A small firm builds service machines to order for museums, showrooms and company lobbies. Its customers want a full-size, two-legged humanoid robot that walks among visitors on level indoor floors, greets them, and carries small parcels from desk to desk. These places are laid out for people, so the robot needs a person's height and reach, and hands that grasp everyday objects. Its software is written for one lidar and one depth camera, and needs the lidar to see to the front, the back and both sides.

Visitors stand close. One press of a button must cut the power of every motor while the computers stay on, and the trunk and arms must not drop on a bystander. Staff lift the robot with a hoist and a single hook.

This is a premium product: function and looks count for more than cost. The maker's trade is precision machining. It has a nylon printer that takes pieces up to 330 x 250 mm, and no budget for moulds.

| Need | Target or limit |
|---|---|
| Number | 20 a year |
| Height | about 1.7 m |
| Width, arms hanging | 700 mm at most |
| Mass with battery | 80 kg at most |
| Load | 2.5 kg in each hand; at arm's length for seconds only |
| Reach, shoulder to fingertip | 700 mm at least |
| Knee bend, to crouch | 120 degrees at least |
| Supply | 48 V battery, 350 W mean draw, 1.5 h |
| Hand flange, for other grippers | ISO 9409-1-31.5-4-M5 |
| Sensors carried | lidar 65 mm square; camera 90 x 25 x 25 mm |
| Hoist point | four times the robot's weight |

# The design

**1. Loads at the limits**

I size for 80 kg plus 5 kg of parcels: 85 x 9.81 = 834 N.

- One foot: with the weight on the centre line, 158 mm from the hip, hip roll holds 834 x 0.158 = 132 N m. A walk asks this half of the time, so 93 N m rms.
- Deep crouch on both feet: at 135 degrees the knee stands 369 mm off the line from hip to ankle, so each knee holds 417 x 0.369 = 154 N m.
- Tip of the toe, 168 mm ahead of the ankle: 834 x 0.168 = 140 N m.
- Arm level: the parcel gives 2.5 x 9.81 x 0.664 = 16 N m at the shoulder, and an arm of about 5.4 kg as much again: 32 N m.

**2. Thirty body axes**

A foot that can be set down anywhere at any angle needs six axes. An arm gets seven, so that the elbow can move clear while the hand stays put. Two in the waist and two in the neck make 30. Each hand has six motors: one a finger and two for the thumb.

**3. Four module sizes for 24 joints**

A separate drive for each joint would mean many designs at 20 robots a year. Four sizes of one hollow-shaft module make a series of 480 modules a year.

| Size | Joints | Rated / peak, N m | Speed, deg/s |
|---|---|---|---|
| Large, 110 mm | hip pitch, hip roll, knee | 100 / 310 | 600 |
| Heavy, 87 mm | hip yaw, waist | 87 / 204 | 240 |
| Medium, 70 mm | shoulder, ankle | 28 / 57 | 390 |
| Small, 62 mm | arm yaw, elbow, forearm | 16 / 37 | 420 |

The large module has a 42:1 planetary gear. A 100:1 strain wave gear would need 10,000 rpm for 600 deg/s; this motor is rated at 4,200. It gives 3.2 x 42 x 0.78 = 105 N m rated and 314 N m peak, with an assumed efficiency of 0.78. The other sizes turn more slowly or carry less, so they have strain wave gears.

Neck and wrists use six bought actuators of 4.5 / 9 N m. A loaded wrist asks about 4 N m.

**4. Hips whose axes meet**

All three hip axes cross in one point, so no offset adds a moment between them. The pitch axis falls outward by 35 degrees. The two pitch modules then stand under 2 mm apart at the centre line, so they can't grow. The price is that a step straight ahead moves all three axes at once. Hip yaw runs in one crossed roller bearing, 50 x 80 x 13.

**5. Knee motor up in the thigh**

A module on the knee axis would need no linkage. But it weighs about 2.9 kg, and 431 mm below the hip instead of 145 mm it adds 2.9 x (0.431² - 0.145²) = 0.48 kg m² to every swing of the leg. So it sits in the thigh and works the shin through equal 52 mm cranks and a rod.

Over 135 degrees the cranks stay 22 degrees from dead centre at both ends. There the rod carries 310 / (0.052 x sin 22.4°) = 15.6 kN. The driving crank and the rod are therefore 42CrMo4 steel; the lower crank is part of the shin frame and holds a hardened 15 mm pin. The knee turns on a 20 mm hardened pin in two needle bearings.

**6. Two motors share the ankle**

One medium module geared 4:3 gives 76 N m peak, against the 140 N m on the toe. A large module weighs 2.9 kg and would still leave roll without a motor. Instead two medium modules of about 1 kg each sit in the shin, one above the other, and push the foot through two rods. Together they give 2 x 57 x 40 / 30 = 152 N m in pitch. A steel cross carries the weight. The controller must limit pitch and roll together, as both use the same motors.

**7. Frames inside, thin covers outside**

A load-bearing shell would have to be opened for every repair. Pelvis and torso are pairs of 6061 plates, 5 and 4 mm thick, with milled pieces doweled between them. Limb frames are milled from 7075. Covers carry little, so they are printed PA12, mostly 2 to 3.5 mm thick.

**8. A head built round the lidar**

The lidar hangs under the crown and looks out through openings on four sides. Four pillars join crown and chin. The camera sits in the brow on the same bent sheet carrier.

**9. Stopping and lifting**

The stop button opens the contactor and the precharge relay, which cuts all 42 drives. The computers stay on, as their converter is fed ahead of the contactor. Waist tilt and shoulder pitch have spring-applied brakes: 2.5 x 100 = 250 N m and 0.6 x 100 = 60 N m at the joint. Brakes in the legs would add mass to every leg module, so I left them out. They must go in, all twelve. The gait must keep the weight over the feet at every moment, as the locked robot would topple otherwise. Behind a large module's gear the waist's brake would hold only 2.5 x 42 = 105 N m, against 132 at hip roll and 154 at the knee, so the six large modules need at least 154 / 42 = 3.7 N m each. As the pitch modules can't grow inward, even brakes 10 mm long like the waist's move each hip at least 8 mm out and take hip roll to 834 x 0.166 / √2 = 98 N m rms or more, against 100 rated: its heat must be tested.

The lifting eye pulls 48 mm behind the torso plate. At four times 80 kg that is 3.14 kN x 0.048 = 151 N m, and each lower M6 screw takes about 3.5 kN.

**10. Power and cables**

The battery holds 720 Wh. Power and data run from drive to drive, through the hollow shafts where the joint allows it. At the waist tilt, knee, neck and wrist the cables pass beside the joint. In hips and trunk the thick power cores run loose, because a sheathed cable would be too stiff for the bends. Two fans on printed ducts cool the vision computer.

**Making**

- Module housings and caps: turned, then drilled and milled. Rotor shafts: turned.
- Frames, brackets, cranks: milled from the block, since 20 a year pays for no castings.
- Pelvis and torso plates: laser-cut, then reamed for dowels.
- Covers: sintered from nylon powder and, except on the hands, painted. The thigh cover is 415 mm long and the chest 260 mm wide, so both are printed in parts and bonded. The shin cover is 345 mm long and is printed aslant.
- Light guides: printed in PETG by a service, as the nylon printer can't. Soles: cut from 6 mm rubber sheet.

**Assembly and service**

1. Build and test the modules on the bench.
2. Close the pelvis frame round the hip pitch modules and the foot of the waist.
3. Add hips, thighs, shins and feet with their covers, threading each cable before its joint is closed.
4. Fit waist, torso frame, boards, lifting eye and battery, then the covers of the pelvis, the neck collar and the chest shells. The collar must go on before the head, which can't pass through it.
5. Build the arms from the shoulder outward, then neck and head.
6. Test the stop circuit and zero the joints.

The back shell slides off past the lifting eye to free the battery, which is charged in place.

**Check against the brief**

| Target | Verdict |
|---|---|
| 20 a year | suits the processes; not costed |
| Height | met: 1,682 mm for about 1.7 m |
| Width | met: about 615 mm, which leaves 85 mm for the brakes in hips, thighs and elbows |
| Mass | 65 kg estimated; it could reach 74 kg, still under 80, which leaves 6 kg for 19 more brakes; to be weighed |
| Load | met for seconds: shoulder 32 N m against 28 / 57. Waist tilt, about 115 N m estimated against 87 / 204, and the hands' grip on 2.5 kg are to be tested. Carrying on level forearms lasts longer and asks about 15 N m of each elbow against 16 rated, and 4.2 of each wrist against 4.5: if they run hot in a trial, the forearms must hang lower |
| Reach | met: about 800 mm, at least 700 asked |
| Knee | met: 135 degrees against 120 |
| Run time | 720 / 350 = 2 h on paper. With 9 W for each large or heavy module and 6 W for the others, like the present brakes, 19 more would take 9 x 9 + 10 x 6 = 141 W and leave 720 / 491 = 1.47 h, so the drives halve a brake's voltage once it is open: that makes 141 / 4 = 35 W and leaves 720 / 385 = 1.87 h. The stronger brakes of the large modules will take more: 1.5 h allows 720 / 1.5 - 350 = 130 W for all 19. The mean draw is to be tested with them |
| Hand flange | met: the wrist fork has four M5 threads on the 31.5 mm circle, the 20 mm centring bore and a 5 mm pin hole on each side, so that one fork fits both arms. With plain holes a gripper would need M5 threads of its own or an adapter, so the hand's own two screws pass between the threads. At the wrist's peak each takes less than 9 / 0.033 = 273 N |
| Sensors | met: the carrier holds the 65 mm square lidar and the 90 x 25 x 25 mm camera, and the head is open to the front, the back and both sides; four pillars stand in the lidar's view |
| Hoist | worked out for the eye's screws only; the whole load path is to be proof-loaded |
| Stop | cutting power: met. Not dropping: missed in part |

After a stop, an arm raised sideways falls, and only a damper catches it at the end of its travel. Elbows fall too. The legs fold, so the robot needs its hoist or a helper near. A trunk that leans while turned swings round with its arms. Among visitors this can't stay: shoulder roll, arm yaw, elbow and waist yaw need brakes too, which lengthen their modules.

Weak spots that stay open:

- The ankle has the least reserve. A push-off at 1.2 g from the tip of the toe would ask 168 N m against 152, so it must come from the ball of the foot, where it asks about 120.
- Hip roll, hip yaw, knee and ankle pass their ratings in the worst poses and can hold these only briefly. How long must be worked out from the motors' heat before release, and the controller must keep to it.
- Motor and gear figures must be confirmed with the suppliers before ordering.

Open point, not yet in the model that follows:

- Holding trunk, arms and legs after a stop: this holds up the release of the whole robot, until stops in mid-step have been tested on a slack hoist.

design.py (build123d, millimetres) builds the pieces and their assembly, and ends with product, the parts list, where each made piece names the folder of its shop programs. Its other words: bodies: what moves as one, the first standing still; joins: how the copies of a body hold; joints: a tree, each at 0 in the pose drawn; loops: pins that close a linkage; couples: gears, screws, belts and cables; cables: drawn only; order: each copy with the way it comes from, and how far; show: about six seconds of the product at work; yearly: how many are made in a year; spec: the ratings, loads, sizes and flows of such a product; drives: what moves each axis; tools: tool points with their payload; balances: it walks, flies, swims or balances; tolerances: datums, sizes and fits that matter, by piece. Part 1 of 6:

FILE: design.py
"""X-Bot, a 1.7 m bipedal humanoid robot: 30 body axes and two six-motor hands.

The robot faces -y, and its left side is +x. The pieces of a link are drawn about that link's joint, for the left side.
"""

import functools
import math
from bisect import bisect
from dataclasses import dataclass, replace
from itertools import accumulate

from build123d import *


# ---------------------------------------------------------------- skeleton
HIP_X, HIP_Y, HIP_Z = 158, -8, 892  # the three hip axes meet here
HIP_SLOPE = 35  # the pitch axis falls outward
PITCH_FACE, ROLL_FACE, YAW_FACE = 68, 52, 65  # from the hip centre to each module's output
LEG_X = 127  # middle plane of knee, shin and foot
THIGH_Y, THIGH_Z = -12, 747  # axis of the knee module
KNEE_Y, KNEE_Z = 16, 461  # the knee lies behind the leg's middle so that it folds to 135 degrees
KNEE_CRANK, KNEE_CRANK_ANGLE = 52, 62  # both cranks point forward and up, as far from dead centre at each end of the range
KNEE_FACE = -6  # output of the knee module, from the leg's middle plane
ANKLE_Z = 70
ANKLE_MOTORS = ((-11, 285), (15, 213))  # y and z above the ankle; staggered, so that the long rod passes before the lower one
ANKLE_LEVER = (-40, -10)  # y and z of the foot shaft
ANKLE_CRANK, ANKLE_CRANK_ANGLES = 30, (12, 3)  # the cranks point forward and down, and gear the modules down 4:3
ANKLE_ROD_X, ANKLE_CRANK_X = 31, 34  # lower and upper eye of each rod
TONGUE = 36  # width of the shin frame
WAIST_Z, TORSO_Z = 1091, 1165  # tilt axis; underside of the yaw bearing
NECK_Z, HEAD_Z = 1475, 1503  # underside of the neck link; pitch axis
NECK_SINK = 6  # the yaw actuator stands so deep in the neck plate, and the cables turn in over its gear head
SHOULDER_X, SHOULDER_Z = 203, 1401  # roll axis
SHOULDER_SLOPE = 22  # the pitch axis rises outward
SHOULDER_FACE = 100  # from the roll axis to the output of the pitch module
ARM_SPREAD = 3.6  # the arms hang slightly outward
ARM_OFFSET = 34  # the arm's axis passes outside the roll axis
ARM_SEAM = 45  # from the roll axis down to the output of the arm's yaw module
UPPER_ARM, FOREARM = 258, 271
FOREARM_FACE = 109  # from the elbow down to the output of the forearm's roll module
WRIST_MOTOR_Z, WRIST_CRANK = 72, 17
HAND_FACE, KNUCKLE_Z = -68, -168  # from the wrist's centre
FINGER_PITCH, PHALANX = 19, 46
THUMB_AT, THUMB_SLOPE = (-24, -46, -72), 40

# ---------------------------------------------------------------- walls, fits and screws
WALL = 2  # printed limb covers
SHELL = 2.5  # printed body shells
SEAM = 0.3  # half of the gap between two covers
SCORE, SCORE_WIDTH = 0.6, 0.8  # panel lines in the covers
BEAD, BEAD_EDGES = 0.6, (3, 6)  # height of the bead round a leg's side panel, and its edges from that panel
LEAD = 0.5  # lead-in chamfer
PLAY = 0.04  # taken off a pilot that slides into its bore
CAP_PLAY = 0.2  # taken off the pilot of a cap that carries nothing
PRESS = 0.04  # added to a made shaft that is pressed in
TIGHT, SLIP = -0.02, 0.03  # reamed for a bought pin or bush that is pressed in, or that slides in
RING_FIT = -0.03  # bored for a needle cup or a spherical bearing
BEARING_FIT = 0.01  # interference of a ball bearing's ring
FLOAT_FIT, END_ROOM = 0.02, 0.4  # the outer ring of a rotor's front bearing slides in an H7 seat, and stands off its lip
BEARING_BOND = 0.03  # play of the outer ring of a rotor's rear bearing, which is bonded into its aluminium seat
NIP = 0.03  # the seats of a yaw bearing are faced this much shorter than its rings measure, so that the screws clamp them
BOND = 0.1  # play of a small pin that is bonded in
NEST = 0.2  # gap round what is laid into a printed piece
FAR = 400  # beyond any piece
# ISO metric screws: pitch, tap drill, clearance hole, cap head, counterbore, key
METRIC = {
    2: (0.4, 1.6, 2.4, 3.8, 4.4, 1.5),
    2.5: (0.45, 2.05, 2.9, 4.5, 5.2, 2),
    2.9: (1.1, 2.3, 3.4, 5.5, 6.2, 2),  # thread-forming, for plastics
    3: (0.5, 2.5, 3.4, 5.5, 6.2, 2.5),
    4: (0.7, 3.3, 4.5, 7, 7.6, 3),
    5: (0.8, 4.2, 5.5, 8.5, 9.4, 4),
    6: (1, 5, 6.6, 10, 11, 5),
}
BUTTON_HEADS = {3: (5.7, 1.65, 2), 4: (7.6, 2.2, 2.5)}  # ISO 7380: diameter, height, key
SUNK_HEAD = 2.24  # ISO 10642: the head's diameter, in thread diameters
BEARINGS = {"6704": (20, 27, 4), "6802": (15, 24, 5), "6803": (17, 26, 5), "6804": (20, 32, 7), "6810": (50, 65, 7), "6902": (15, 28, 7), "CRBH5013": (50, 80, 13)}

# ---------------------------------------------------------------- outer shapes: z, x0, x1, y0, y1, fullness
HEAD = (
    (-1, -33, 33, -38, 38, 2.2),
    (8, -48, 48, -60, 56, 2.8),
    (22, -57, 57, -70, 67, 3.6),
    (50, -66, 66, -75, 73, 4.4),
    (80, -72, 72, -77, 76, 4.6),
    (106, -74, 74, -78, 77, 4.6),
    (128, -74, 74, -84, 76, 4.6),
    (150, -71, 71, -77, 72, 4.4),
    (166, -62, 62, -63, 60, 3.8),
    (175, -45, 45, -43, 41, 3),
    (179, -20, 20, -18, 18, 2.4),
)
CHEST = (
    (0, -70, 70, -72, 78, 3),
    (9, -83, 83, -88, 92, 3.4),
    (30, -94, 94, -98, 101, 3.6),
    (57, -105, 105, -103, 104, 3.6),
    (102, -119, 119, -105, 106, 3.5),
    (146, -128, 128, -105, 106, 3.4),
    (191, -130, 130, -102, 106, 3.3),
    (232, -125, 125, -95, 104, 3.2),
    (257, -116, 116, -83, 95, 3.1),
    (277, -101, 101, -61, 72, 2.9),
    (288, -78, 78, -38, 42, 2.6),
)
YOKE = (
    (-42, -60, 60, -14, 14, 5),
    (-37, -62, 62, -25, 25, 5),
    (-28, -66, 66, -35, 35, 5),
    (-14, -70, 70, -43, 43, 5),
    (4, -75, 75, -47, 47, 5),
    (25, -79, 79, -50, 50, 5),
    (44, -74, 74, -52, 52, 5.5),
    (57, -67, 67, -51, 51, 6),
)
PELVIS = (
    (-42, -82, 82, -50, 38, 3),
    (-33, -98, 98, -68, 56, 3),
    (0, -128, 128, -85, 73, 3),
    (50, -160, 160, -96, 85, 3),
    (92, -163, 163, -93, 82, 2.8),
    (115, -147, 147, -88, 76, 2.7),
    (138, -119, 119, -78, 65, 2.6),
    (157, -88, 88, -56, 46, 2.6),
)
THIGH = (
    (-328, -53, 55, -36, 60, 4.5),
    (-262, -54, 55, -38, 62, 4.5),
    (-227, -51, 55, -42, 63, 4.5),
    (-177, -45, 55, -52, 64, 4.5),
    (-102, -41, 56, -73, 72, 4.5),
    (-45, -40, 62, -84, 83, 4.5),
    (87, -40, 68, -86, 86, 4.5),
)
THIGH_FRONT = ((-43, -340), (-45, -248, 150), (-35, -175, 400), (-33, -70, 400), (-33, 100))  # its flat inner side: x, z
THIGH_BULGE = ((20, -82, 82, -190, 82, 2, 0), (46, -80, 80, -152, 80, 2, 0), (60, -78, 78, -116, 79, 2, 0), (78, -75, 75, -90, 76, 2, 0), (85, -67, 67, -77, 67, 2, 0))  # along x
SHIN = (
    (-16, -50, 50, -44, 33, 4.5),
    (85, -50, 50, -54, 34, 4.5),
    (135, -50, 50, -55, 38, 4.5),
    (200, -50, 50, -56, 55, (6.5, 5)),
    (235, -50, 50, -56, 56, (6.5, 6)),
    (329, -50, 50, -56, 51, (4.5, 8)),
)
SHIN_WIDTH = 88
FOOT = (
    (-64, -52, 52, -168, 66, (2.9, 2.5), -92),
    (-57, -52, 52, -168, 66, (2.9, 2.5), -92),
    (-50, -50, 50, -161, 64, (2.9, 2.5), -86),
    (-45, -46, 46, -126, 56, (2.9, 2.6), -60),
    (-39, -39, 39, -72, 32, (3, 3), -28),
)
ARM = ((4, -46, 46, -31, 31, 3.4), (30, -45, 45, -32, 32, 3.6), (44, -41, 41, -33, 33, 3.2), (62, -37, 37, -34, 34, 2.7), (110, -38, 38, -37, 37, 2.5), (170, -41, 41, -40, 40, 2.4), (212, -41, 41, -40, 40, 2.3))
LOWER_ARM = ((-28, -33, 33, -30, 30, 5), (10, -33, 33, -32, 32, 5), (32, -34, 36, -34, 34, 4.2), (80, -36, 37, -37, 37, 3.6), (120, -38, 41, -40, 40, 3), (176, -40, 40, -40, 40, 2.8))
SHOULDER_CAP = ((33, -35, 35, -52, 35, (2.2, 6.5), 0), (44, -35, 35, -52, 35, (2.2, 6.5), 0), (53, -32, 32, -49, 31, (2.2, 6), 0), (58, -25, 25, -41, 21, (2.4, 5), -4))  # along y

HUMP = ((26, -44, 44, 50, 97, 7), (44, -51, 51, 46, 109, 7), (70, -52, 52, 46, 111, 7), (240, -52, 52, 46, 111, 7), (268, -48, 48, 50, 107, 7))
HOOD = ((-44.5, -7, 75, -40, 40, 2.3), (-30, -7, 73, -39, 39, 2.8), (-15, -7, 66, -37, 37, 3.6), (0, -7, 54, -35, 35, 4.5), (10, -7, 42, -34, 34, 5), (22, -7, 29, -33, 33, 5))
PALM = ((-156, -14, 15, -42, 42, 6), (-130, -17, 19, -42, 42, 4.5), (-104, -21, 24, -40, 40, 3.4), (-88, -31, 32, -34, 34, 2.2), (-68, -33, 33, -33, 33, 2))
THUMB = ((12, -7, 15, -11, 11, 4), (40, -10, 17, -13, 13, 3), (70, -10, 16, -12, 12, 3), (88, -9, 12, -10, 10, 3))
THUMB_TIP = ((-37, -6, 7, -7, 7, 2.6), (-20, -6, 10, -9, 9, 3), (-7, -6, 11, -9, 9, 3))
FINGER_TIP = ((-61, -40, 6, 6), (-46, -27, 8, 7), (-32, -14, 8, 7.5), (-18, -7, 8, 7.5), (-6, -2, 8, 7.5))  # z, middle x, half depth, half width

# ---------------------------------------------------------------- sketches
def polar(radius, angle):
    return radius * math.cos(math.radians(angle)), radius * math.sin(math.radians(angle))


def bolt_circle(diameter, count, first=None):
    first = 180 / count if first is None else first
    return tuple(polar(diameter / 2, first + k * 360 / count) for k in range(count))


def grid(us, vs):
    return tuple((u, v) for u in us for v in vs)


def both_sides(slant, x, heights):
    """x and z of a row of points on a sloping plate, and of their twins on the right."""
    return tuple((side * p.X, p.Z) for p in ((slant * Pos(x, 0, z)).position for z in heights) for side in (1, -1))


def disc(diameter, u=0, v=0):
    return Face(Wire.make_circle(diameter / 2, Plane((u, v, 0))))


def outline(*corners):
    """A polygon of corners (u, v), or (u, v, radius) where they are rounded."""
    points, turns = [Vector(c[0], c[1]) for c in corners], []
    for k, (corner, at) in enumerate(zip(corners, points)):
        back, on = (points[k - 1] - at).normalized(), (points[(k + 1) % len(points)] - at).normalized()
        if len(corner) < 3 or not corner[2]:
            turns.append((at,))
            continue
        radius, half = corner[2], math.acos(back.dot(on)) / 2
        crest = at + (back + on).normalized() * (radius / math.sin(half) - radius)
        turns.append((at + back * radius / math.tan(half), crest, at + on * radius / math.tan(half)))
    return closed(turns)


def closed(turns):
    """A face from corners and three-point arcs, joined by straight lines."""
    edges = []
    for turn, following in zip(turns, turns[1:] + turns[:1]):
        if len(turn) == 3:
            edges.append(Edge.make_three_point_arc(*turn))
        if (following[0] - turn[-1]).length > 1e-6:
            edges.append(Edge.make_line(turn[-1], following[0]))
    return Face(Wire(edges))


def symmetric(*corners):
    """An outline from its corners on the +u side."""
    return outline(*corners, *((-c[0], *c[1:]) for c in reversed(corners) if c[0]))


def oblong(u0, u1, v0, v1, radius=0):
    return outline((u0, v0, radius), (u1, v0, radius), (u1, v1, radius), (u0, v1, radius))


def hull(*circles):
    """The outline that runs anticlockwise round circles (u, v, radius); a negative radius makes a hollow."""
    normals = []
    for a, b in zip(circles, circles[1:] + circles[:1]):
        du, dv = b[0] - a[0], b[1] - a[1]
        normals.append(math.degrees(math.atan2(dv, du) - math.acos((a[2] - b[2]) / math.hypot(du, dv))))
    turns = []
    for k, (u, v, radius) in enumerate(circles):
        sweep = (normals[k] - normals[k - 1]) % 360 - 360 * (radius < 0)
        shares = (0, 0.5, 1) if radius else (0,)
        turns.append(tuple(Vector(u, v) + Vector(polar(radius, normals[k - 1] + sweep * s)) for s in shares))
    return closed(turns)


# ---------------------------------------------------------------- features
def across(axis, at=0):
    """The sketch plane across an axis: u, v are y, z across "x"; x, z across "y"; x, y across "z"."""
    if isinstance(axis, Plane):
        return axis.offset(at)
    return {"x": Plane.YZ, "y": Plane.XZ, "z": Plane.XY}[axis].offset(-at if axis == "y" else at)


def prism(axis, sketch, start=-FAR, end=FAR):
    return Solid.extrude(across(axis, start) * sketch, across(axis, end).origin - across(axis, start).origin)


def pad(axis, sketch, start=-FAR, end=FAR, mode=Mode.ADD):
    """Extrudes one sketch or several between two places on an axis."""
    run = across(axis, end).origin - across(axis, start).origin
    faces = [across(axis, start) * face for face in (sketch if isinstance(sketch, list) else [sketch])]
    extrude(faces, run.length, dir=run.normalized(), mode=mode)


def pocket(axis, sketch, start=-FAR, end=FAR):
    pad(axis, sketch, start, end, Mode.SUBTRACT)


def keep(axis, sketch, start=-FAR, end=FAR):
    pad(axis, sketch, start, end, Mode.INTERSECT)


def lathed(axis, profile, u=0, v=0):
    """A solid of revolution from corners (diameter, place on the axis)."""
    plane, way = across(axis), across(axis, 1).origin - across(axis).origin
    points = [plane.from_local_coords((u + d / 2, v, 0)) + way * at for d, at in profile]
    return Solid.revolve(Face(Wire.make_polygon(points)), 360, Axis(plane.from_local_coords((u, v, 0)), way))


def turn(*profile):
    """Revolves corners (diameter, z) about z."""
    revolve(Plane.XZ * outline(*((d / 2, z) for d, z in profile)), Axis.Z)


def cut(*solids):
    add(list(solids), mode=Mode.SUBTRACT)


def holes(axis, diameter, points, start=-FAR, end=FAR):
    pocket(axis, [disc(diameter, *point) for point in points], start, end)


def seat(axis, diameter, mouth, floor, u=0, v=0, lead=LEAD):
    """A bore with a lead-in at its mouth."""
    step = math.copysign(lead, floor - mouth)
    cut(lathed(axis, [(0, mouth), (diameter + 2 * lead, mouth), (diameter, mouth + step), (diameter, floor), (0, floor)], u, v))


def spigot(axis, diameter, root, tip, u=0, v=0):
    """A pilot with a lead-in at its tip."""
    step = math.copysign(LEAD, root - tip)
    add(lathed(axis, [(0, root), (diameter, root), (diameter, tip + step), (diameter - 2 * LEAD, tip), (0, tip)], u, v))


def other_hand(left):
    """The right-hand twin of a left-hand piece."""
    with BuildPart() as twin:
        mirror(left, Plane.YZ)
    return twin.part


# ---------------------------------------------------------------- sculpted bodies
UPRIGHT = Plane((0, 0, 0), (0, 0, 1), (0, 1, 0))  # rows are z, x0, x1, y0, y1
SIDEWAYS = Plane.XY  # rows are x, y0, y1, z0, z1
FORE_AFT = Plane((0, 0, 0), (0, 1, 0), (1, 0, 0))  # rows are y, z0, z1, x0, x1


def station(x, y0, y1, z0, z1, n, mid):
    """The outline across X at x, widest at height mid. n: 2 an ellipse, 3 full, 6 nearly square; one for each half."""
    y, half, edges = (y0 + y1) / 2, (y1 - y0) / 2, []
    for high, power in zip((z1 - mid, z0 - mid), n):
        turns = [k * math.pi / 400 for k in range(401)]
        rise = [abs(math.sin(t)) ** (2 / power) if 0 < k < 400 else 0 for k, t in enumerate(turns)]
        wide = [math.copysign(abs(math.cos(t)) ** (2 / power), math.cos(t)) for t in turns]
        fine = [(x, y + half * w, mid + high * r) for w, r in zip(wide, rise)]
        run = [0, *accumulate(math.dist(a, b) for a, b in zip(fine, fine[1:]))]
        points = [Vector(fine[0])]
        for s in (run[-1] * k / 14 for k in range(1, 14)):
            i = bisect(run, s) - 1
            points.append(Vector(fine[i]) + (Vector(fine[i + 1]) - Vector(fine[i])) * ((s - run[i]) / (run[i + 1] - run[i])))
        ways = [Vector(0, 0, math.copysign(run[-1] / 14, way * high)) for way in (1, -1)]
        edges.append(Edge.make_spline([*points, Vector(fine[-1])], ways, parameters=list(range(15)), scale=False))
    return Wire(edges)


def rounded(row, depth, how):
    """Rows that close an end over depth: a "dome", a "barrel" about the first cross axis, or "flat" with a round edge."""
    x, y0, y1, z0, z1, n, mid = row
    y, out = (y0 + y1) / 2, []
    for f in (0.12, 0.2, 0.3, 0.4, 0.5, 0.6, 0.7, 0.8, 0.87, 0.93, 0.97, 0.99, 1):
        fy, fz = {"dome": (f, f), "barrel": (1, f), "flat": (1, 1)}[how]
        edge = abs(depth) * (1 - f) * (how == "flat")
        sizes = y + (y0 - y) * fy + edge, y + (y1 - y) * fy - edge, mid + (z0 - mid) * fz + edge, mid + (z1 - mid) * fz - edge
        out.append((x + depth * (1 - math.sqrt(1 - f * f)), *sizes, n, mid))
    return out


def even(rows):
    """Rows at even steps, on curves that pass through the given ones and never overshoot them."""
    flat = [(*r[:5], *(r[5] if isinstance(r[5], tuple) else (r[5], r[5])), r[6]) for r in rows]
    steps = [math.hypot(b[0] - a[0], max(abs(v - u) for u, v in zip(a[1:5], b[1:5]))) for a, b in zip(flat, flat[1:])]
    rates = [[(v - u) / h for u, v in zip(a, b)] for a, b, h in zip(flat, flat[1:], steps)]
    between = ([2 * p * q / (p + q) if p * q > 0 else 0 for p, q in zip(a, b)] for a, b in zip(rates, rates[1:]))
    slopes, out, count = [rates[0], *between, rates[-1]], [], min(max(round(sum(steps) / 14), 12), 36)
    for i in range(count):
        s, k = i * sum(steps) / (count - 1), 0
        while k < len(steps) - 1 and s > steps[k]:
            s, k = s - steps[k], k + 1
        t, h = s / steps[k], steps[k]
        blend = (1 + 2 * t) * (1 - t) ** 2, t * t * (3 - 2 * t), t * (1 - t) ** 2 * h, t * t * (t - 1) * h
        r = [sum(w * v for w, v in zip(blend, four)) for four in zip(flat[k], flat[k + 1], slopes[k], slopes[k + 1])]
        out.append((*r[:5], (r[5], r[6]), r[7]))
    return out


@functools.cache
def body(rows, wall=0, start=None, end=None, along="z"):
    """A smooth solid through rows (place, two ranges across, n, mid). With wall, the room inside; negative, a skin over it.

    start, end: (depth, how) rounds that end, "shut" closes it flat, and None leaves the room open there.
    """
    rows = [(*r[:6], r[6] if len(r) > 6 else (r[3] + r[4]) / 2) for r in rows]
    near = [(rows[max(k - 1, 0)], rows[min(k + 1, len(rows) - 1)]) for k in range(len(rows))]
    insets = [[wall * min(math.hypot(1, (b[i] - a[i]) / (b[0] - a[0])), 3) for i in range(1, 5)] for a, b in near]
    rows = [(r[0], r[1] + i[0], r[2] - i[1], r[3] + i[2], r[4] - i[3], *r[5:]) for r, i in zip(rows, insets)]
    for way, how in ((1, start), (-1, end)):
        first, *rest = rows[::way]
        first = (first[0] + way * (wall if how else -(wall > 0)), *first[1:])
        closing = rounded(first, way * max(how[0] - wall, 1), how[1]) if isinstance(how, tuple) else [first]
        rows = (closing + rest)[::way]
    plane = {"x": SIDEWAYS, "y": FORE_AFT, "z": UPRIGHT}[along]
    return Solid.make_loft([plane * station(*r) for r in even(rows)])


def score(band, under):
    """A panel line: what a band takes out of a cover's skin, down to the body under it."""
    cut(*(band - under).solids())


def ring_line(z):
    return prism("z", disc(FAR), z, z + SCORE_WIDTH)


# ---------------------------------------------------------------- screws, pins and bearings
@dataclass(frozen=True)
class Screws:
    """A pattern of screws across an axis. Their heads bear at head, and their threads begin at joint."""

    size: float
    length: float
    axis: object
    points: tuple
    head: float
    joint: float
    kind: str = "Cap"

    @property
    def way(self):
        return math.copysign(1, self.joint - self.head)

    @property
    def depth(self):
        """The tap goes one and a half pitches past the screw's tip."""
        return math.ceil(2 * (self.length - abs(self.joint - self.head) + 1.5 * METRIC[self.size][0])) / 2

    @property
    def piece(self):
        size = f"{self.size:g}x{self.length:g}"
        return f"Tapping screw {size}" if self.kind == "Tapping" else f"{self.kind} screw M{size}, thread lock"

    @property
    def outward(self):
        return (across(self.axis, self.head).origin - across(self.axis, self.joint).origin).normalized()

    def spots(self, at):
        return [across(self.axis, at).from_local_coords((u, v, 0)) for u, v in self.points]

    def threads(self):
        ends = zip(self.spots(self.joint), self.spots(self.joint + self.way * self.depth))
        return [{"male": False, "d": self.size, "pitch": METRIC[self.size][0], "from": list(a), "to": list(b)} for a, b in ends]

    def opposite(self, about=0):
        """The same pattern, put in from the other side."""
        return replace(self, head=2 * about - self.head, joint=2 * about - self.joint)


def cover_screws(axis, points, joint, outward):
    return Screws(3, 8, axis, tuple(points), joint + 3 * outward, joint, "Button")


def clearance(screws, counterbore=0):
    _, _, clear, _, wide, _ = METRIC[screws.size]
    holes(screws.axis, clear, screws.points, screws.head, screws.joint + screws.way * 0.1)
    if counterbore:
        holes(screws.axis, wide, screws.points, screws.head, screws.head - screws.way * counterbore)


def tapped(screws, through=0):
    pitch, core = METRIC[screws.size][:2]
    mouth, depth = screws.joint - screws.way * 0.1, through or screws.depth
    if screws.kind != "Tapping":
        holes(screws.axis, screws.size, screws.points, mouth, screws.joint + screws.way * depth)
    if not through:
        holes(screws.axis, core, screws.points, mouth, screws.joint + screws.way * (depth + 2 * pitch))


def bosses(*patterns, diameter=10, reach=120):
    """Posts that reach from a cover's wall down to the frame, round its screws."""
    return [prism(s.axis, disc(diameter, *p), s.joint, s.joint - s.way * reach) for s in patterns for p in s.points]


@dataclass(frozen=True)
class Dowels:
    """Pins across a joint, half in each piece."""

    size: float
    length: float
    axis: object
    points: tuple
    joint: float

    def opposite(self, about=0):
        return replace(self, joint=2 * about - self.joint)


def dowel_holes(dowels, way, fit=TIGHT):
    for point in dowels.points:
        seat(dowels.axis, dowels.size + fit, dowels.joint, dowels.joint + way * (dowels.length / 2 + 0.5), *point, lead=0.3)
    holes(dowels.axis, dowels.size - 0.2, dowels.points, dowels.joint, dowels.joint + way * (dowels.length / 2 + 1.5))


def dowel_bores(dowels, way):
    """Reamed through the plate or cheek that slides onto the pins."""
    for point in dowels.points:
        seat(dowels.axis, dowels.size + SLIP, dowels.joint, way * FAR, *point, lead=0.3)


def make_screw(kind, size, length):
    """ISO 4762 cap screw, ISO 7380 button screw, or pan-head screw for plastics."""
    pitch, _, _, head, _, key = METRIC[size]
    head, high, key = {"Cap": (head, size, key), "Button": BUTTON_HEADS.get(size), "Tapping": (head, 2.4, key)}[kind]
    crown = [(head, 0.9 * high), (0.9 * head, high)] if kind == "Cap" else [(head, 0.2 * high), (0.8 * head, 0.7 * high), (0.5 * head, high)]
    with BuildPart() as screw:
        turn((0, -length), (size - 1.2 * pitch, -length), (size, 0.6 * pitch - length), (size, 0), (head, 0), *crown, (0, high))
        pocket("z", outline(*bolt_circle(key / math.cos(math.pi / 6), 6)), 0.4 * high, high)
    return screw.part


def make_sunk_screw(size, length):
    """ISO 10642 countersunk screw."""
    pitch, head = METRIC[size][0], SUNK_HEAD * size
    with BuildPart() as screw:
        turn((0, -length), (size - 1.2 * pitch, -length), (size, 0.6 * pitch - length), (size, (size - head) / 2), (head, 0), (0, 0))
        pocket("z", outline(*bolt_circle(0.6 * size / math.cos(math.pi / 6), 6)), -0.4 * size, 0)
    return screw.part


def make_pin(size, length):
    """ISO 2338 dowel pin; those that carry the legs are hardened, ISO 8734."""
    edge = min(size / 10, LEAD)
    with BuildPart() as pin:
        turn((0, 0), (size - 2 * edge, 0), (size, edge), (size, length - edge), (size - 2 * edge, length), (0, length))
    return pin.part


def make_pull_pin(size, length):
    """Dowel pin with an M4 thread in its outer end, by which it is drawn."""
    with BuildPart() as pin:
        add(make_pin(size, length))
        holes("z", 4, [(0, 0)], length / 2, length)
    return pin.part


def make_ring(bore, outside, width):
    with BuildPart() as ring:
        turn((bore, 0), (outside, 0), (outside, width), (bore, width))
    return ring.part


def make_grommet(bore, size, length):
    """Split rubber sleeve: one end grips the cable, and the other flares round its bend."""
    with BuildPart() as grommet:
        turn((size, 0), (bore + 0.15 * (bore - size), 0), (bore + 0.3, length), (bore - 1.5, length), (size, 4))
    return grommet.part


def make_insert():
    """Heat-set insert M5 x 8."""
    with BuildPart() as insert:
        turn((5, 0), (6, 0), (6, -8), (5, -8))
    return insert.part


def make_bearing_ring(number, ring):
    bore, outside, width = BEARINGS[number]
    race = bore + 0.32 * (outside - bore)
    return make_ring(bore, race, width) if ring == "inner" else make_ring(race + 0.2, outside, width)


# ---------------------------------------------------------------- joint modules
@dataclass(frozen=True)
class Module:
    """A hollow-shaft joint module along z. Its mounting face lies at z = 0, and its output looks toward +z."""

    name: str
    size: str  # modules of one size share gear, motor, drive and caps
    outside: float
    pilot: float  # the reducer's nose, which centres it in the link
    nose: float  # height of the output face
    plate: float  # thickness of the link under the mounting screws
    case: float  # thickness of the reducer's flange
    mount: tuple  # size, length, circle and count of the mounting screws
    flange: float
    bolts: tuple  # size, engaged length, circle and count of the output screws
    recess: float  # pilot bore in the output
    stator: tuple  # outside, bore, length
    bearing: str
    tube: float
    brake: float  # room for a brake
    ratio: float
    rating: tuple  # rated and peak N m, degrees a second
    amps: float  # peak current of its drive
    lead: float  # diameter of the motor's leads
    gear: str
    grams: tuple  # reducer case, output and input, stator, rotor, drive
    output_bearing: str = ""  # for a gear that is bought as a component set, without one
    end_turns: float = 0  # height of the end windings, where they stand off the stack into channels of reducer and housing
    nest: float = 0  # the rear bearing lies so much further forward, in a boss that reaches into the rotor
    winding: str = ""  # ratings of its motor

    journal = property(lambda m: BEARINGS[m.bearing][0])
    bearing_seat = property(lambda m: BEARINGS[m.bearing][1])
    bearing_width = property(lambda m: BEARINGS[m.bearing][2])
    spigot_z = property(lambda m: -m.case - 3)  # back of the reducer
    shoulder_z = property(lambda m: m.spigot_z - END_ROOM)  # the front bearing is pressed onto the shaft, down to here
    stator_z = property(lambda m: m.spigot_z - 0.5 - m.stator[2])  # shoulder under the stator
    wall_z = property(lambda m: m.stator_z - 1 - m.brake + m.nest)  # front of the housing's wall and of the rear bearing
    channel_z = property(lambda m: m.stator_z - m.end_turns - 0.5 - m.brake)  # floor of the housing's channel
    idler = property(lambda m: WAIST_IDLER if m.output_bearing else IDLER)
    boss = property(lambda m: m.bearing_seat + 10)  # round each rotor bearing, inside the channels
    brake_bore = property(lambda m: m.bearing_seat + 4)  # a brake lies in the housing's channel, round a slimmer boss
    bay_z = property(lambda m: m.wall_z - m.bearing_width - 1)  # floor of the electronics bay
    board_z = property(lambda m: m.bay_z - 4)
    back_z = property(lambda m: m.bay_z - 14.5)
    tail_z = property(lambda m: m.bay_z - 1.2)  # rear end of the rotor shaft
    tube_z = property(lambda m: m.bay_z - 5)  # rear end of the cable tube
    rim_z = property(lambda m: m.board_z - 4.5)  # rear face of the housing, on which the cap seats
    input_z = property(lambda m: m.spigot_z + m.bearing_width + 1)
    room = property(lambda m: m.outside - 21)  # clear diameter for the drive's parts
    lead_way = property(lambda m: math.ceil(3 * m.lead) + 0.5)
    lead_y = property(lambda m: (min(m.room, m.stator[0] - 4) - m.lead_way - 1.5) / 2)
    lead_holes = property(lambda m: grid([0], (-m.lead_y, m.lead_y)))  # for the motor's and the brake's leads
    lead_bend = property(lambda m: 3.5 * m.lead)  # radius in which they turn toward the axis behind the drive
    lead_z = property(lambda m: m.board_z - BOARD - min(m.lead, 2) - 1.2)  # middle of their sockets, which stay under the cap
    big_plugs = property(lambda m: min(m.amps // 30, 2))  # sockets for the large plug; a drive without them has a small twin socket
    plug_y = property(lambda m: PLUG_SOCKET if m.big_plugs > 1 else -5)  # mouth of the socket that looks along +y
    cap_screws = property(lambda m: Screws(2.5, 12, "z", bolt_circle(m.outside - 12, 3, 60 if m.big_plugs else 0), m.back_z + 3, m.board_z))
    board_spots = property(lambda m: tuple(polar(m.outside / 2 - 6, way * (30 if m.big_plugs else 60)) for way in (-1, 1)))
    board_screws = property(lambda m: Screws(2.5, 8, "z", m.board_spots, m.board_z - BOARD, m.board_z))


LARGE = Module(
    "Large", "Large", outside=110, pilot=90, nose=13, plate=7, case=20, mount=(5, 35, 100, 8), flange=82, bolts=(5, 8, 70, 8), recess=50,
    stator=(92, 69, 30), bearing="6804", tube=14, brake=0, ratio=42, rating=(100, 310, 600), amps=120, lead=2.6,
    gear="two-stage compound planetary reducer 110 mm, 42:1", grams=(720, 505, 17, 680, 315, 80),
    end_turns=4, nest=4, winding=", 3.2 N m rated, 9.6 N m peak at 120 A, 0.085 N m/A, 4200 rpm",
)
YAW = Module(  # the gear has the sizes of a CSG-25-2A set
    "Yaw", "Heavy", outside=87, pilot=67, nose=39, plate=21, case=13, mount=(4, 45, 75, 16), flange=50, bolts=(5, 8, 40, 8), recess=20,
    stator=(68, 50, 18), bearing="6704", tube=14, brake=0, ratio=-100, rating=(87, 204, 240), amps=30, lead=1.6,
    gear="strain wave reducer size 25, 100:1, high torque, full-length cup", grams=(175, 75, 170, 240, 150, 45), output_bearing="CRBH5013",
    end_turns=3, winding=", 1.12 N m rated, 2.65 N m peak at 30 A, 0.09 N m/A, 4000 rpm",
)
WAIST = replace(YAW, name="Waist", nose=34, plate=16, mount=(4, 40, 75, 16), bolts=(5, 6, 40, 8), brake=10, output_bearing="6810")
SHORT = Module(  # the gear has the envelope of a CSD-20-2UH unit
    "Short", "Medium", outside=70, pilot=55, nose=8, plate=4, case=19, mount=(3, 30, 63, 12), flange=50, bolts=(4, 6, 42, 8), recess=30,
    stator=(56, 38, 11), bearing="6803", tube=12, brake=0, ratio=-100, rating=(28, 57, 390), amps=15, lead=1.2,
    gear="flat strain wave reducer size 20, 100:1", grams=(360, 165, 125, 115, 55, 25),
    end_turns=2.5, winding=", 0.39 N m rated, 0.8 N m peak at 15 A, 0.055 N m/A, 6500 rpm",
)
MEDIUM = replace(SHORT, name="Medium", brake=9)
SMALL = Module(  # the gear has the envelope of a CSD-17-2UH unit
    "Small", "Small", outside=62, pilot=47, nose=8, plate=4, case=16, mount=(3, 25, 55, 6), flange=42, bolts=(4, 6, 32, 6), recess=22,
    stator=(48, 29, 14), bearing="6802", tube=10, brake=0, ratio=-100, rating=(16, 37, 420), amps=8, lead=1.2,
    gear="flat strain wave reducer size 17, 100:1", grams=(265, 125, 70, 85, 28, 20),
)
MODULES = LARGE, YAW, WAIST, SHORT, MEDIUM, SMALL
BOARD = 1.6  # thickness of every circuit board
SOCKET = 16  # width of a small drive's twin power and bus socket
PLUG_BODY, PLUG_NOSE = (15, 8, 14), (13, 6, 7)  # large plug, with two power contacts: width, height, length
PLUG_X, PLUG_SOCKET = -19, 9  # it lies flat on the drive, along this chord; length of its socket
BUS_BODY, BUS_NOSE, BUS_SOCKET = (4.5, 6, 4), (3.3, 4.5, 3), 4  # the CAN pair's own plug, beside the large one
BUS_X = PLUG_X - (PLUG_BODY[0] + BUS_BODY[0]) / 2 - NEST
CHANNEL_FLOOR, ENCODER_ROOM = 3, 36  # wall behind a housing's channel, and the bore in it for the encoder rings
IDLER = "6802"  # carries the far cheek of a fork
WAIST_IDLER = "6902"  # the tilt module has no crossed roller bearing, so this one shares every moment with the core's
TUBE_BUSH = 5  # length of the bush that centres a cable tube in its rotor shaft
CIRCULAR_SPLINE, FLEXSPLINE, FLEX_BOSS = (85, 10), (64, 24), (20, 40, 3)  # of the component set: diameter and length; diameter and height of the end face; bore, diameter, thickness
CUP_ROOM, HUB_Z = 66, FLEXSPLINE[1] + 2  # bore round the flexspline; shoulder of the output bearing
FLEX_SCREWS = Screws(6, 10, "z", bolt_circle(30, 8, 0), FLEXSPLINE[1] - FLEX_BOSS[2], FLEXSPLINE[1])
YAW_RIM, YAW_HUB, YAW_LIP = 99, 58, 3  # flange of a yaw module; boss that clamps its bearing's inner ring; lip over the outer one
YAW_FLANGE_Z, YAW_HOLES = HUB_Z - 4, bolt_circle(93, 20, 0)
YAW_RING_SCREWS = Screws(3, 8, "z", YAW_HOLES[5::10], HUB_Z + 5, HUB_Z)  # they keep a yaw module together until it is fitted
SERVO, SERVO_LENGTH = 32, 36  # bought actuators of wrists and neck
SERVO_GEAR = 40, 17  # each has a head round its size 11 gear: diameter, and reach from the output face


@dataclass(frozen=True)
class Station:
    """Where a module sits: the middle of its output face, the way this looks, the side of its socket, the length of its output screws."""

    module: Module
    at: tuple
    looks: tuple
    socket: tuple
    length: float

    @property
    def plane(self):
        return Plane(Vector(self.at) - Vector(self.looks) * self.module.nose, -Vector(self.socket), self.looks)

    @property
    def mount(self):
        size, length, circle, count = self.module.mount
        return Screws(size, length, self.plane, bolt_circle(circle, count), self.module.plate, -self.module.case)

    @property
    def output(self):
        size, engaged, circle, count = self.module.bolts
        return Screws(size, self.length, self.plane, bolt_circle(circle, count), self.module.nose + self.length - engaged, self.module.nose)


def at_origin(m):
    return Station(m, (0, 0, m.nose), (0, 0, 1), (-1, 0, 0), 12)


def module_seat(station, depth=0):
    """In the link that carries a module: pilot bore, screw holes, and a pocket for its body."""
    m = station.module
    if depth:
        seat(station.plane, m.outside + 0.6, -depth, 0)
    seat(station.plane, m.pilot, 0, m.plate)
    clearance(replace(station.mount, joint=0))


def output_hub(station, counterbore=0, cable=True):
    """On the link that a module turns: pilot, screw holes and cable way."""
    m = station.module
    spigot(station.plane, m.recess - PLAY, m.nose, m.nose - 2)
    clearance(station.output, counterbore)
    if cable:
        seat(station.plane, m.tube, m.nose - 2, station.output.head + counterbore)


def yaw_screws(station):
    """They draw a yaw module's bearing ring and gear case against the link."""
    points = tuple(point for point in YAW_HOLES if point not in YAW_RING_SCREWS.points)
    return Screws(3, 16, station.plane, points, YAW_RING_SCREWS.head, YAW_FLANGE_Z)


def yaw_seat(station, depth):
    """In the link that carries a yaw module: the module enters cap first, up to its flange."""
    seat(station.plane, YAW.outside + SLIP, YAW_FLANGE_Z, YAW_FLANGE_Z - depth)
    tapped(yaw_screws(station))


def make_circular_spline():
    (outside, width), pilot = CIRCULAR_SPLINE, YAW.pilot - PLAY / 2
    with BuildPart() as spline:
        turn((FLEXSPLINE[0], 2), (pilot - 0.6, 2), (pilot, 1.7), (pilot, 0), (outside, 0), (outside, -width), (FLEXSPLINE[0], -width))
        clearance(at_origin(YAW).mount)
    return spline.part


def make_flexspline():
    (bore, boss, _), floor, rim = FLEX_BOSS, FLEX_SCREWS.head, -CIRCULAR_SPLINE[1]
    cup, face = FLEXSPLINE[0] - 0.2, FLEXSPLINE[1]
    with BuildPart() as spline:
        turn((bore, face), (boss, face), (boss, floor + 0.5), (cup, floor + 0.5), (cup, rim), (cup - 2, rim), (cup - 2, floor), (bore, floor))
        clearance(FLEX_SCREWS)
    return spline.part


def make_wave_generator():
    bore, outside, back = YAW.journal - 1, FLEXSPLINE[0] - 2.6, -CIRCULAR_SPLINE[1]
    with BuildPart() as generator:
        turn((bore, 0), (outside, 0), (outside, back), (bore + 4, back), (bore + 4, YAW.input_z), (bore, YAW.input_z))
    return generator.part


def winding_channel(m):
    """Room for the front end windings, in the back of a reducer or bearing shield."""
    return disc(m.stator[0] - 4) - disc(m.boss)


def make_bearing_shield():
    """Centres the circular spline on the motor housing, and holds the rotor's front bearing."""
    m, (spline, width) = YAW, CIRCULAR_SPLINE
    outside, pilot, bore, lip = m.outside - CAP_PLAY, m.stator[0] - PLAY, m.bearing_seat + FLOAT_FIT, m.spigot_z + m.bearing_width
    with BuildPart() as shield:
        turn(
            (bore - 2.5, m.input_z), (CUP_ROOM, m.input_z), (CUP_ROOM, -width), (spline + SLIP, -width), (spline + SLIP, 1.7 - width),
            (spline + 0.6, 2 - width), (outside, 2 - width), (outside, -m.case), (pilot, -m.case), (pilot, m.spigot_z + LEAD),
            (pilot - 1, m.spigot_z), (bore + 1, m.spigot_z), (bore, m.spigot_z + LEAD), (bore, lip), (bore - 2.5, lip),
        )
        pocket("z", winding_channel(m), m.spigot_z, m.spigot_z + m.end_turns)
        clearance(at_origin(m).mount)
    return shield.part


def make_output_hub(m):
    """Screwed to the flexspline; the link clamps the output bearing's inner ring against its shoulder."""
    face, journal = FLEXSPLINE[1], m.flange - BEARING_FIT
    pilot, tip, shoulder = FLEX_BOSS[0] - PLAY / 2, face - 2.5, HUB_Z + NIP if m is YAW else HUB_Z
    with BuildPart() as hub:
        turn(
            (m.tube - 2, m.nose - 2.5), (m.recess, m.nose - 2.5), (m.recess, m.nose - LEAD), (m.recess + 1, m.nose), (journal - 1, m.nose),
            (journal, m.nose - LEAD), (journal, shoulder), (m.flange + 5, shoulder), (m.flange + 5, face),
            (pilot, face), (pilot, tip + LEAD), (pilot - 1, tip), (m.tube + 1, tip), (m.tube + PLAY, tip + LEAD),
            (m.tube + PLAY, m.nose - 3.5), (m.tube - 2, m.nose - 3.5),
        )
        tapped(FLEX_SCREWS, m.nose - face)
        tapped(at_origin(m).output, m.nose - face)
    return hub.part


def make_yaw_gear_case():
    """Stands on the circular spline, round the flexspline, and carries the bearing ring on its flange."""
    m, mount, bore = YAW, at_origin(YAW).mount, YAW.pilot
    with BuildPart() as case:
        turn(
            (bore + 1, 0), (m.outside - 1, 0), (m.outside, LEAD), (m.outside, YAW_FLANGE_Z), (YAW_RIM, YAW_FLANGE_Z), (YAW_RIM, HUB_Z),
            (m.outside - 1, HUB_Z), (m.outside - 1, HUB_Z + 1.7), (m.outside - 1.6, HUB_Z + 2), (m.outside - 4, HUB_Z + 2), (m.outside - 4, HUB_Z),
            (bore + 3, HUB_Z), (bore + 3, mount.head), (bore, mount.head), (bore, LEAD),
        )
        clearance(replace(mount, joint=0), HUB_Z - mount.head)
        clearance(yaw_screws(at_origin(m)))
        tapped(YAW_RING_SCREWS, HUB_Z - YAW_FLANGE_Z)
    return case.part


def make_yaw_bearing_ring():
    """Centred on the gear case; its lip clamps the outer ring of the joint's one crossed roller bearing."""
    m, bore, pilot, step = YAW, BEARINGS[YAW.output_bearing][1], YAW.outside - 1 + PLAY / 2, YAW_RING_SCREWS.head
    with BuildPart() as ring:
        turn(
            (pilot + 0.6, HUB_Z), (YAW_RIM, HUB_Z), (YAW_RIM, step), (m.outside, step), (m.outside, m.nose + YAW_LIP - 1),
            (m.outside - 2, m.nose + YAW_LIP), (bore - 7, m.nose + YAW_LIP), (bore - 7, m.nose - NIP), (bore, m.nose - NIP), (bore, HUB_Z + 2 + LEAD),
            (bore + 1, HUB_Z + 2.2), (pilot, HUB_Z + 2.2), (pilot, HUB_Z + 0.3),
        )
        clearance(replace(YAW_RING_SCREWS, points=YAW_HOLES))
    return ring.part

def make_module_housing(m):
    """Turned cup: motor bay in front, a wall with the rear bearing, electronics bay behind."""
    front, back, stator, board = -m.case, m.rim_z, m.stator[0], m.outside - 4
    floor, bore, lip = m.wall_z - m.bearing_width, m.bearing_seat + BEARING_BOND, max(m.bearing_seat - 3, m.journal + 5)
    waist = [(m.outside, front - 13), (stator + 6, front - 13), (stator + 6, m.wall_z), (m.outside, m.wall_z)] if m is LARGE else []  # behind the threads
    bay, wall = [(m.room, m.bay_z)], [(stator - 4, m.wall_z)]
    if m.nest:
        behind = m.channel_z - CHANNEL_FLOOR
        bay = [(m.room, behind), (ENCODER_ROOM, behind), (ENCODER_ROOM, m.bay_z)]
    if m.end_turns:
        boss = m.brake_bore if m.brake else m.boss
        wall = [(boss, m.wall_z), (boss, m.channel_z), (stator - 4, m.channel_z)]
    with BuildPart() as housing:
        turn(
            (m.outside - 1, front), (m.outside, front - LEAD), *waist, (m.outside, back + LEAD), (m.outside - 1, back),
            (board + 1, back), (board, back + LEAD), (board, m.board_z), (m.room, m.board_z), *bay,
            (lip, m.bay_z), (lip, floor), (bore, floor),
            (bore, m.wall_z - LEAD), (bore + 1, m.wall_z), *wall,
            (stator - 4, m.stator_z), (stator, m.stator_z), (stator, front - LEAD), (stator + 1, front),
        )
        holes("z", m.lead_way, m.lead_holes, m.wall_z, m.board_z)
        if m is LARGE:
            holes("z", 20, bolt_circle(64, 6, 0), m.wall_z, m.board_z)
        tapped(at_origin(m).mount)
        tapped(m.cap_screws)
        tapped(m.board_screws)
    return housing.part


def make_module_cap(m, idler=False):
    """Seats on the housing, clear of the drive. The idler cap carries a hollow journal for the far cheek of a fork."""
    rim, pilot, journal = m.board_z - BOARD - 0.3, m.outside - 4 - (PLAY if idler else CAP_PLAY), BEARINGS[m.idler][0] + BEARING_FIT
    floor = m.back_z + (3 if idler and m.big_plugs else 2)
    hub = [(2 * m.tube + 2, m.back_z), (2 * m.tube, m.back_z + 1), (2 * m.tube, floor)] if m.big_plugs else [(m.tube, m.back_z), (m.tube, floor)]
    if idler:
        tip = m.back_z - 1 - BEARINGS[m.idler][2]
        hub = [(journal + 3, m.back_z), (journal + 3, m.back_z - 1), (journal, m.back_z - 1), (journal, tip + LEAD), (journal - 1, tip)]
        hub += [(10, tip), (10, floor - 1.5), (13, floor)]
    with BuildPart() as cap:
        turn(
            (m.room, rim), (pilot - 0.6, rim), (pilot, rim - 0.3), (pilot, m.rim_z), (m.outside, m.rim_z), (m.outside, m.back_z + 1),
            (m.outside - 2, m.back_z), *hub, (m.room, floor),
        )
        clearance(m.cap_screws, 3)
        holes("z", 5.2, m.board_screws.points)
        if m.big_plugs:  # plugs and cables lie in a slot across the cap
            pocket("z", oblong(BUS_X - BUS_BODY[0] / 2 - 0.5, PLUG_X + PLUG_BODY[0] / 2 + 2, -FAR, FAR), m.back_z, m.back_z + 4.5)
            if not idler:
                pocket("z", hull((0, 0, m.tube - 1), (PLUG_X + 5, 0, m.tube - 1)), m.back_z, floor)
        else:
            pocket("z", oblong(-m.outside, 13 - m.outside / 2, -SOCKET / 2 - 1, SOCKET / 2 + 1, 3.5))
    return cap.part


def make_rotor_shaft(m):
    """Hollow; its ends carry the reducer's input, and the motor encoder's ring and the cable tube's bush."""
    bore, stub, middle, tail = m.tube + 1, m.journal - 1 + PRESS, m.journal + 3 - PLAY, m.tail_z
    journal, tip = m.journal + BEARING_FIT, 0 if m.output_bearing else -5
    with BuildPart() as shaft:
        turn(
            (bore, tip), (stub - 0.6, tip), (stub, tip - 0.3), (stub, m.input_z), (m.journal - 0.4, m.input_z), (journal, m.input_z - LEAD),
            (journal, m.shoulder_z), (middle - 0.6, m.shoulder_z), (middle, m.shoulder_z - 0.3), (middle, m.wall_z + 0.3),
            (middle - 0.6, m.wall_z), (journal, m.wall_z), (journal, tail + LEAD), (m.journal - 1, tail),
            (m.tube + 2 + TIGHT, tail), (m.tube + 2 + TIGHT, tail + TUBE_BUSH), (bore, tail + TUBE_BUSH),
        )
    return shaft.part


def make_cable_tube(m):
    """Turns with the output, keeps the cable off the rotor shaft, and carries the output encoder's ring."""
    with BuildPart() as tube:
        pad("z", disc(m.tube), m.tube_z, m.nose - 3.5)
        holes("z", m.tube - 2, [(0, 0)])
    return tube.part


def make_tube_bush(m):
    with BuildPart() as bush:
        turn((m.tube + 0.06, 0), (m.tube + 2, 0), (m.tube + 2, TUBE_BUSH - LEAD), (m.tube + 1.4, TUBE_BUSH), (m.tube + 0.06, TUBE_BUSH))
    return bush.part


def make_reducer_case(m):
    """Ring gear and outer race of the crossed roller bearing, with the seat of the rotor's front bearing."""
    race, lip, spigot_size, bore = m.flange + 0.2, m.nose - 2, m.stator[0] - PLAY, m.bearing_seat + FLOAT_FIT
    with BuildPart() as case:
        turn(
            (race, lip), (m.pilot - 1, lip), (m.pilot - PLAY, lip - LEAD), (m.pilot - PLAY, 0), (m.outside, 0), (m.outside, -m.case),
            (spigot_size, -m.case), (spigot_size, m.spigot_z), (bore + 1, m.spigot_z), (bore, m.spigot_z + LEAD), (bore, m.input_z - 1),
            (m.bearing_seat - 3, m.input_z - 1), (m.bearing_seat - 3, m.input_z - 0.3), (race, m.input_z - 0.3),
            (race, -3), (race + 3, -1.5), (race, 0),
        )
        if m.end_turns:
            pocket("z", winding_channel(m), m.spigot_z, m.spigot_z + m.end_turns)
        clearance(at_origin(m).mount)
    return case.part


def make_reducer_output(m):
    """Output flange and inner race, with the flexspline or planet carrier behind it."""
    cup, rim = m.flange - 2, m.input_z + 0.5
    with BuildPart() as output:
        turn(
            (m.tube - 2, m.nose - 2.5), (m.recess, m.nose - 2.5), (m.recess, m.nose), (m.flange, m.nose), (m.flange, 0),
            (m.flange + 3, -1.5), (m.flange, -3), (m.flange, rim), (cup, rim), (cup, -3.5), (m.tube + PLAY, -3.5),
            (m.tube + PLAY, m.nose - 3.5), (m.tube - 2, m.nose - 3.5),
        )
        if m.ratio > 0:
            sun = m.journal + 6
            pad("z", [disc((cup - sun) / 2 + 0.2, *p) for p in bolt_circle((cup + sun) / 2 + 0.6, 3, 0)], rim, -3.5)
        tapped(at_origin(m).output, at_origin(m).output.depth)
    return output.part


def make_reducer_input(m):
    """Sun gear or wave generator."""
    return make_ring(m.journal - 1, m.journal + 6 if m.ratio > 0 else m.flange - 2.4, -4.5 - m.input_z)


def make_stator(m):
    """Potted stack with its end windings."""
    outside, bore, length = m.stator
    with BuildPart() as stator:
        if m.end_turns:
            turn((bore, 0), (outside - 1.2, 0), (outside - PLAY, 0.6), (outside - PLAY, length), (bore, length))
            pad("z", disc(outside - 6) - disc(bore + 2), -m.end_turns, length + m.end_turns)
        else:
            turn((bore + 2, 0), (outside - 1.2, 0), (outside - PLAY, 0.6), (outside - PLAY, length), (bore + 2, length), (bore, length - 1), (bore, 1))
    return stator.part


def make_rotor(m):
    """Magnet ring on its hub."""
    bore, outside, length = m.journal + 3, m.stator[1] - 1, m.stator[2] - 1
    with BuildPart() as rotor:
        turn((bore, 1 + m.nest), (outside, 1 + m.nest), (outside, length), (bore, length))
        if m.nest:  # a web before the rear bearing's boss
            pocket("z", disc(outside - 12) - disc(bore + 8), 5 + m.nest, length)
        if m.end_turns:  # the magnets cover the whole stack
            pad("z", disc(outside) - disc(max(outside - 12, m.bearing_seat + 4)), 0, m.stator[2])
    return rotor.part


def make_brake_coil(m):
    with BuildPart() as coil:
        add(make_ring(m.brake_bore + 0.2, m.stator[0] - 4 - PLAY, m.brake))
        pocket("z", oblong(-m.lead_way / 2, m.lead_way / 2, -FAR, 2.5 - m.lead_y, 1))
    return coil.part


def make_brake_hub(m):
    return make_ring(m.journal + 3, m.brake_bore, m.brake - 2)


def keyed(width, height, u=0, v=0):
    """The section of a plug: two bevelled corners let it in one way only."""
    return Pos(u, v) * symmetric((width / 2 - height / 3, -height / 2), (width / 2, -height / 6), (width / 2, height / 2))


def make_servo_drive(m):
    """Round drive: both encoder rings lie before it. The leads of motor and brake pass through notches to their sockets on its back.

    A small drive has a twin socket at its rim and a third toward the axis. The others have one for power and one for the bus,
    and the largest has two of each, back to back on the same solid pins.
    """
    back, edge = m.board_z - BOARD, m.outside / 2 - 2.6
    mouth, half = m.lead_y - m.lead_bend, 1.5 * m.lead + 1.5
    notch = m.lead_y - 2 * (m is LARGE)  # its thick leads begin to bend in the notch
    with BuildPart() as drive:
        pad("z", disc(2 * edge), back, m.board_z)
        pad("z", disc(6, m.room / 2 - 4), back, back - 5.5)
        for way in 1, -1:
            pad("z", [Pos(polar(m.room / 2 - 4, way * angle)) * oblong(-2, 2, -2, 2) for angle in (24, 46, 68)], back, back - 2)
            pocket("z", hull((0, way * notch, m.lead_way / 2), (0, way * edge, m.lead_way / 2)))
            pad("z", oblong(-half, half, way * mouth, way * (mouth - 4 * m.lead)), back, 2 * m.lead_z - back)
            pocket("y", keyed(2 * half - 1.2, m.lead + 1.2, 0, m.lead_z), way * mouth, way * (mouth - 3 * m.lead))
        for way in (1, -1)[:m.big_plugs]:
            for x, (wide, high, _), nose, long in (PLUG_X, PLUG_BODY, PLUG_NOSE, PLUG_SOCKET), (BUS_X, BUS_BODY, BUS_NOSE, BUS_SOCKET):
                pad("z", oblong(x - wide / 2, x + wide / 2, way * m.plug_y, way * (m.plug_y - long)), back, back - high)
                pocket("y", keyed(*nose[:2], x, back - high / 2), way * m.plug_y, way * (m.plug_y - nose[2] - NEST))
        if not m.big_plugs:
            pad("z", oblong(1.5 - edge, 9 - edge, -SOCKET / 2, SOCKET / 2), back, m.back_z)
            pad("z", oblong(9 - edge, 14 - edge, -4.5, 4.5), back, back - 5.5)
            pocket("z", [oblong(-edge, 8 - edge, v - 3.2, v + 3.2) for v in (-SOCKET / 4, SOCKET / 4)], back - 3, m.back_z)
            pocket("z", oblong(9.5 - edge, 14 - edge, -3.7, 3.7), back - 0.5, back - 4.9)
        holes("z", m.tube + 3, [(0, 0)])
        clearance(m.cap_screws)
        clearance(m.board_screws)
    return drive.part


def make_drive_plug():
    """Its nose points along -y, and its cores leave the other end."""
    wide, high, long = PLUG_BODY
    with BuildPart() as plug:
        pad("y", oblong(-wide / 2, wide / 2, -high / 2, high / 2 - NEST, 1.5), 0, long)
        pad("y", keyed(*PLUG_NOSE[:2]), 0, -PLUG_NOSE[2])
        pocket("x", [disc(1.5, y, -high / 2) for y in range(4, long - 2, 3)])  # grip
    return plug.part


def make_bus_plug():
    """Its nose points along -y, and the CAN pair leaves the other end."""
    wide, high, long = BUS_BODY
    with BuildPart() as plug:
        pad("y", oblong(-wide / 2, wide / 2, -high / 2, high / 2 - NEST, 0.5), 0, long)
        pad("y", keyed(*BUS_NOSE[:2]), 0, -BUS_NOSE[2])
    return plug.part


def make_motor_encoder_ring(m):
    """Its hub stops on the end of the rotor shaft, which sets the track 0.8 before the drive."""
    bore, hub = m.journal + PLAY, m.journal + 4
    with BuildPart() as ring:
        turn(
            (bore, 0), (bore, 1.9), (hub, 1.9), (hub, 0.7), (m.tube + 19, 0.7), (m.tube + 19, -2), (m.tube + 11, -2),
            (m.tube + 11, -0.5), (m.tube + 1, -0.5), (m.tube + 1, 0),
        )
    return ring.part


def make_output_encoder_ring(m):
    """Its hub stops on the end of the cable tube; the track lies inside the motor encoder's, and level with it."""
    bore, hub = m.tube + PLAY, m.tube + 2
    with BuildPart() as ring:
        turn((bore, 0), (bore, 3), (m.tube + 10, 3), (m.tube + 10, 1.8), (hub, 1.8), (hub, -0.6), (m.tube - 2, -0.6), (m.tube - 2, 0))
    return ring.part


def servo_output(plane, grip):
    return Screws(3, 8, plane, bolt_circle(14, 3, 0), grip, 0)


def servo_mount(plane, grip):
    return Screws(2.5, grip + 4, plane, bolt_circle(24, 4), -SERVO_LENGTH - grip, -SERVO_LENGTH)


def make_servo_case():
    """Its gear lies in a head that is thicker than the motor."""
    head, reach = SERVO_GEAR
    front = (SERVO - PLAY, -reach), (head, -reach), (head, -3), (head - 2, -2)
    with BuildPart() as case:
        turn((0, -SERVO_LENGTH), (SERVO - 1, -SERVO_LENGTH), (SERVO - PLAY, LEAD - SERVO_LENGTH), *front, (22.1, -2), (22.1, -10), (0, -10))
        pocket("z", [oblong(s * (head / 2 - 4), s * head, -4, 4) for s in (1, -1)], -9.5, -4.5)  # sockets
        tapped(servo_mount("z", 4), 5)
    return case.part


def make_servo_output():
    with BuildPart() as output:
        turn((0, -9.9), (22, -9.9), (22, 0), (0, 0))
        tapped(servo_output("z", 3), 6)
    return output.part


# ---------------------------------------------------------------- pelvis: origin on the centre line, at hip height
HIP_PITCH = Station(LARGE, (-PITCH_FACE, 0, 0), (1, 0, 0), (0, 0, -1), 16)  # x runs down the sloping axis
HIP_ROLL = Station(LARGE, (0, ROLL_FACE, 0), (0, -1, 0), (0, 0, 1), 12)
HIP_YAW = Station(YAW, (0, 0, -YAW_FACE), (0, 0, -1), (1, 0, 0), 14)
HIP_SLANT = Pos(HIP_X, HIP_Y) * Rot(0, HIP_SLOPE, 0)
PELVIS_INSIDE, PELVIS_PLATE = 116, 5  # between and across the front and rear plates
BRIDGE_Z = 118, 132
HIP_PLATE_HOLES, HIP_PLATE_PINS = (-39, 39), (-29, 29)
PELVIS_FRONT = HIP_Y - PELVIS_INSIDE / 2  # inner face of the front plate
HIP_PLATE_SPOTS, HIP_PIN_SPOTS = (both_sides(HIP_SLANT, -PITCH_FACE - LARGE.nose, row) for row in (HIP_PLATE_HOLES, HIP_PLATE_PINS))
BRIDGE_SPOTS = grid((-28, 0, 28), [sum(BRIDGE_Z) / 2])
PELVIS_SCREWS = Screws(5, 14, "y", (*HIP_PLATE_SPOTS, *BRIDGE_SPOTS), PELVIS_FRONT - PELVIS_PLATE, PELVIS_FRONT)
HIP_PLATE_DOWELS = Dowels(6, 10, "x", grid(HIP_PLATE_PINS, [0]), PELVIS_INSIDE / 2)
BRIDGE_DOWELS = Dowels(6, 10, "y", grid((-18, 18), [sum(BRIDGE_Z) / 2]), PELVIS_FRONT)
PELVIS_DOWELS = replace(BRIDGE_DOWELS, points=(*HIP_PIN_SPOTS, *BRIDGE_DOWELS.points))
CORE_SCREWS = Screws(6, 16, "z", grid((-21, 21), (-19, 19)), BRIDGE_Z[1] - 7, BRIDGE_Z[1])
PELVIS_COVER_SCREWS = cover_screws("y", (*grid((-50, 50), [2]), *grid((-84, 84), [98])), PELVIS_FRONT - PELVIS_PLATE, -1)
PELVIS_TOP_SCREWS = cover_screws("z", grid((-9, 9), [PELVIS_FRONT + 7]), BRIDGE_Z[1], 1)
PELVIS_FIXING = {-1: (replace(PELVIS_COVER_SCREWS, points=PELVIS_COVER_SCREWS.points[:2]), PELVIS_TOP_SCREWS), 1: (PELVIS_COVER_SCREWS.opposite(HIP_Y),)}
SPACER = 5  # under every board
HUB_Y, HUB_SIZE, HUB_HOLES = -2, (64, 140), grid((-27, 27), (-39, 51))
HUB_PLUGS = {  # only the low bus plugs stand before the hollow shafts of the hips
    "trunk": (0, -56), "left knee": (22, -60), "right knee": (-22, -60), "left roll": (22, -26), "right roll": (-22, -26),
    "left hip": (22, 38), "right hip": (-22, 38), "waist": (24, 62), "inertial unit": (-24, 62), "buses": (0, 17),
}
HUB_BUSES = {"RLEG": ("right hip", "right roll", "right knee"), "BODY": ("inertial unit", "waist"), "LLEG": ("left hip", "left roll", "left knee")}
HUB_FUSES = {"knee": (18, 13), "roll": (18, 13), "hip": (18, -13)}  # the large fuse holders, from the centre line and from their plugs
HUB_PEGS = tuple((side * u, HUB_PLUGS[f"left {name}"][1] + v) for name, (u, v) in HUB_FUSES.items() for side in (1, -1))
HUB_PLUG_HEIGHT = 24  # of an XT60 pair; the cable leaves it straight
HUB_SCREWS = Screws(3, 12, "z", tuple((u, HUB_Y - v) for u, v in HUB_HOLES), BRIDGE_Z[0] - SPACER - BOARD, BRIDGE_Z[0])
IMU_Z = 22
IMU_SCREWS = Screws(3, 8, "y", grid((-18, 18), [IMU_Z]), PELVIS_FRONT - PELVIS_PLATE - 3, PELVIS_FRONT - PELVIS_PLATE)


def make_hip_plate():
    """Carries a hip pitch module between the pelvis plates."""
    half = PELVIS_INSIDE / 2
    edge = Screws(5, 14, "x", grid(HIP_PLATE_HOLES, [0]), half + PELVIS_PLATE, half)
    with BuildPart() as plate:
        pad("z", symmetric((24, -60, 10), (half, -45, 2), (half, 45, 2), (24, 60, 10)), -LARGE.plate, LARGE.plate)
        module_seat(at_origin(LARGE), LARGE.plate)
        tapped(edge)
        tapped(edge.opposite())
        dowel_holes(HIP_PLATE_DOWELS, -1)
        dowel_holes(HIP_PLATE_DOWELS.opposite(), 1)
    return plate.part
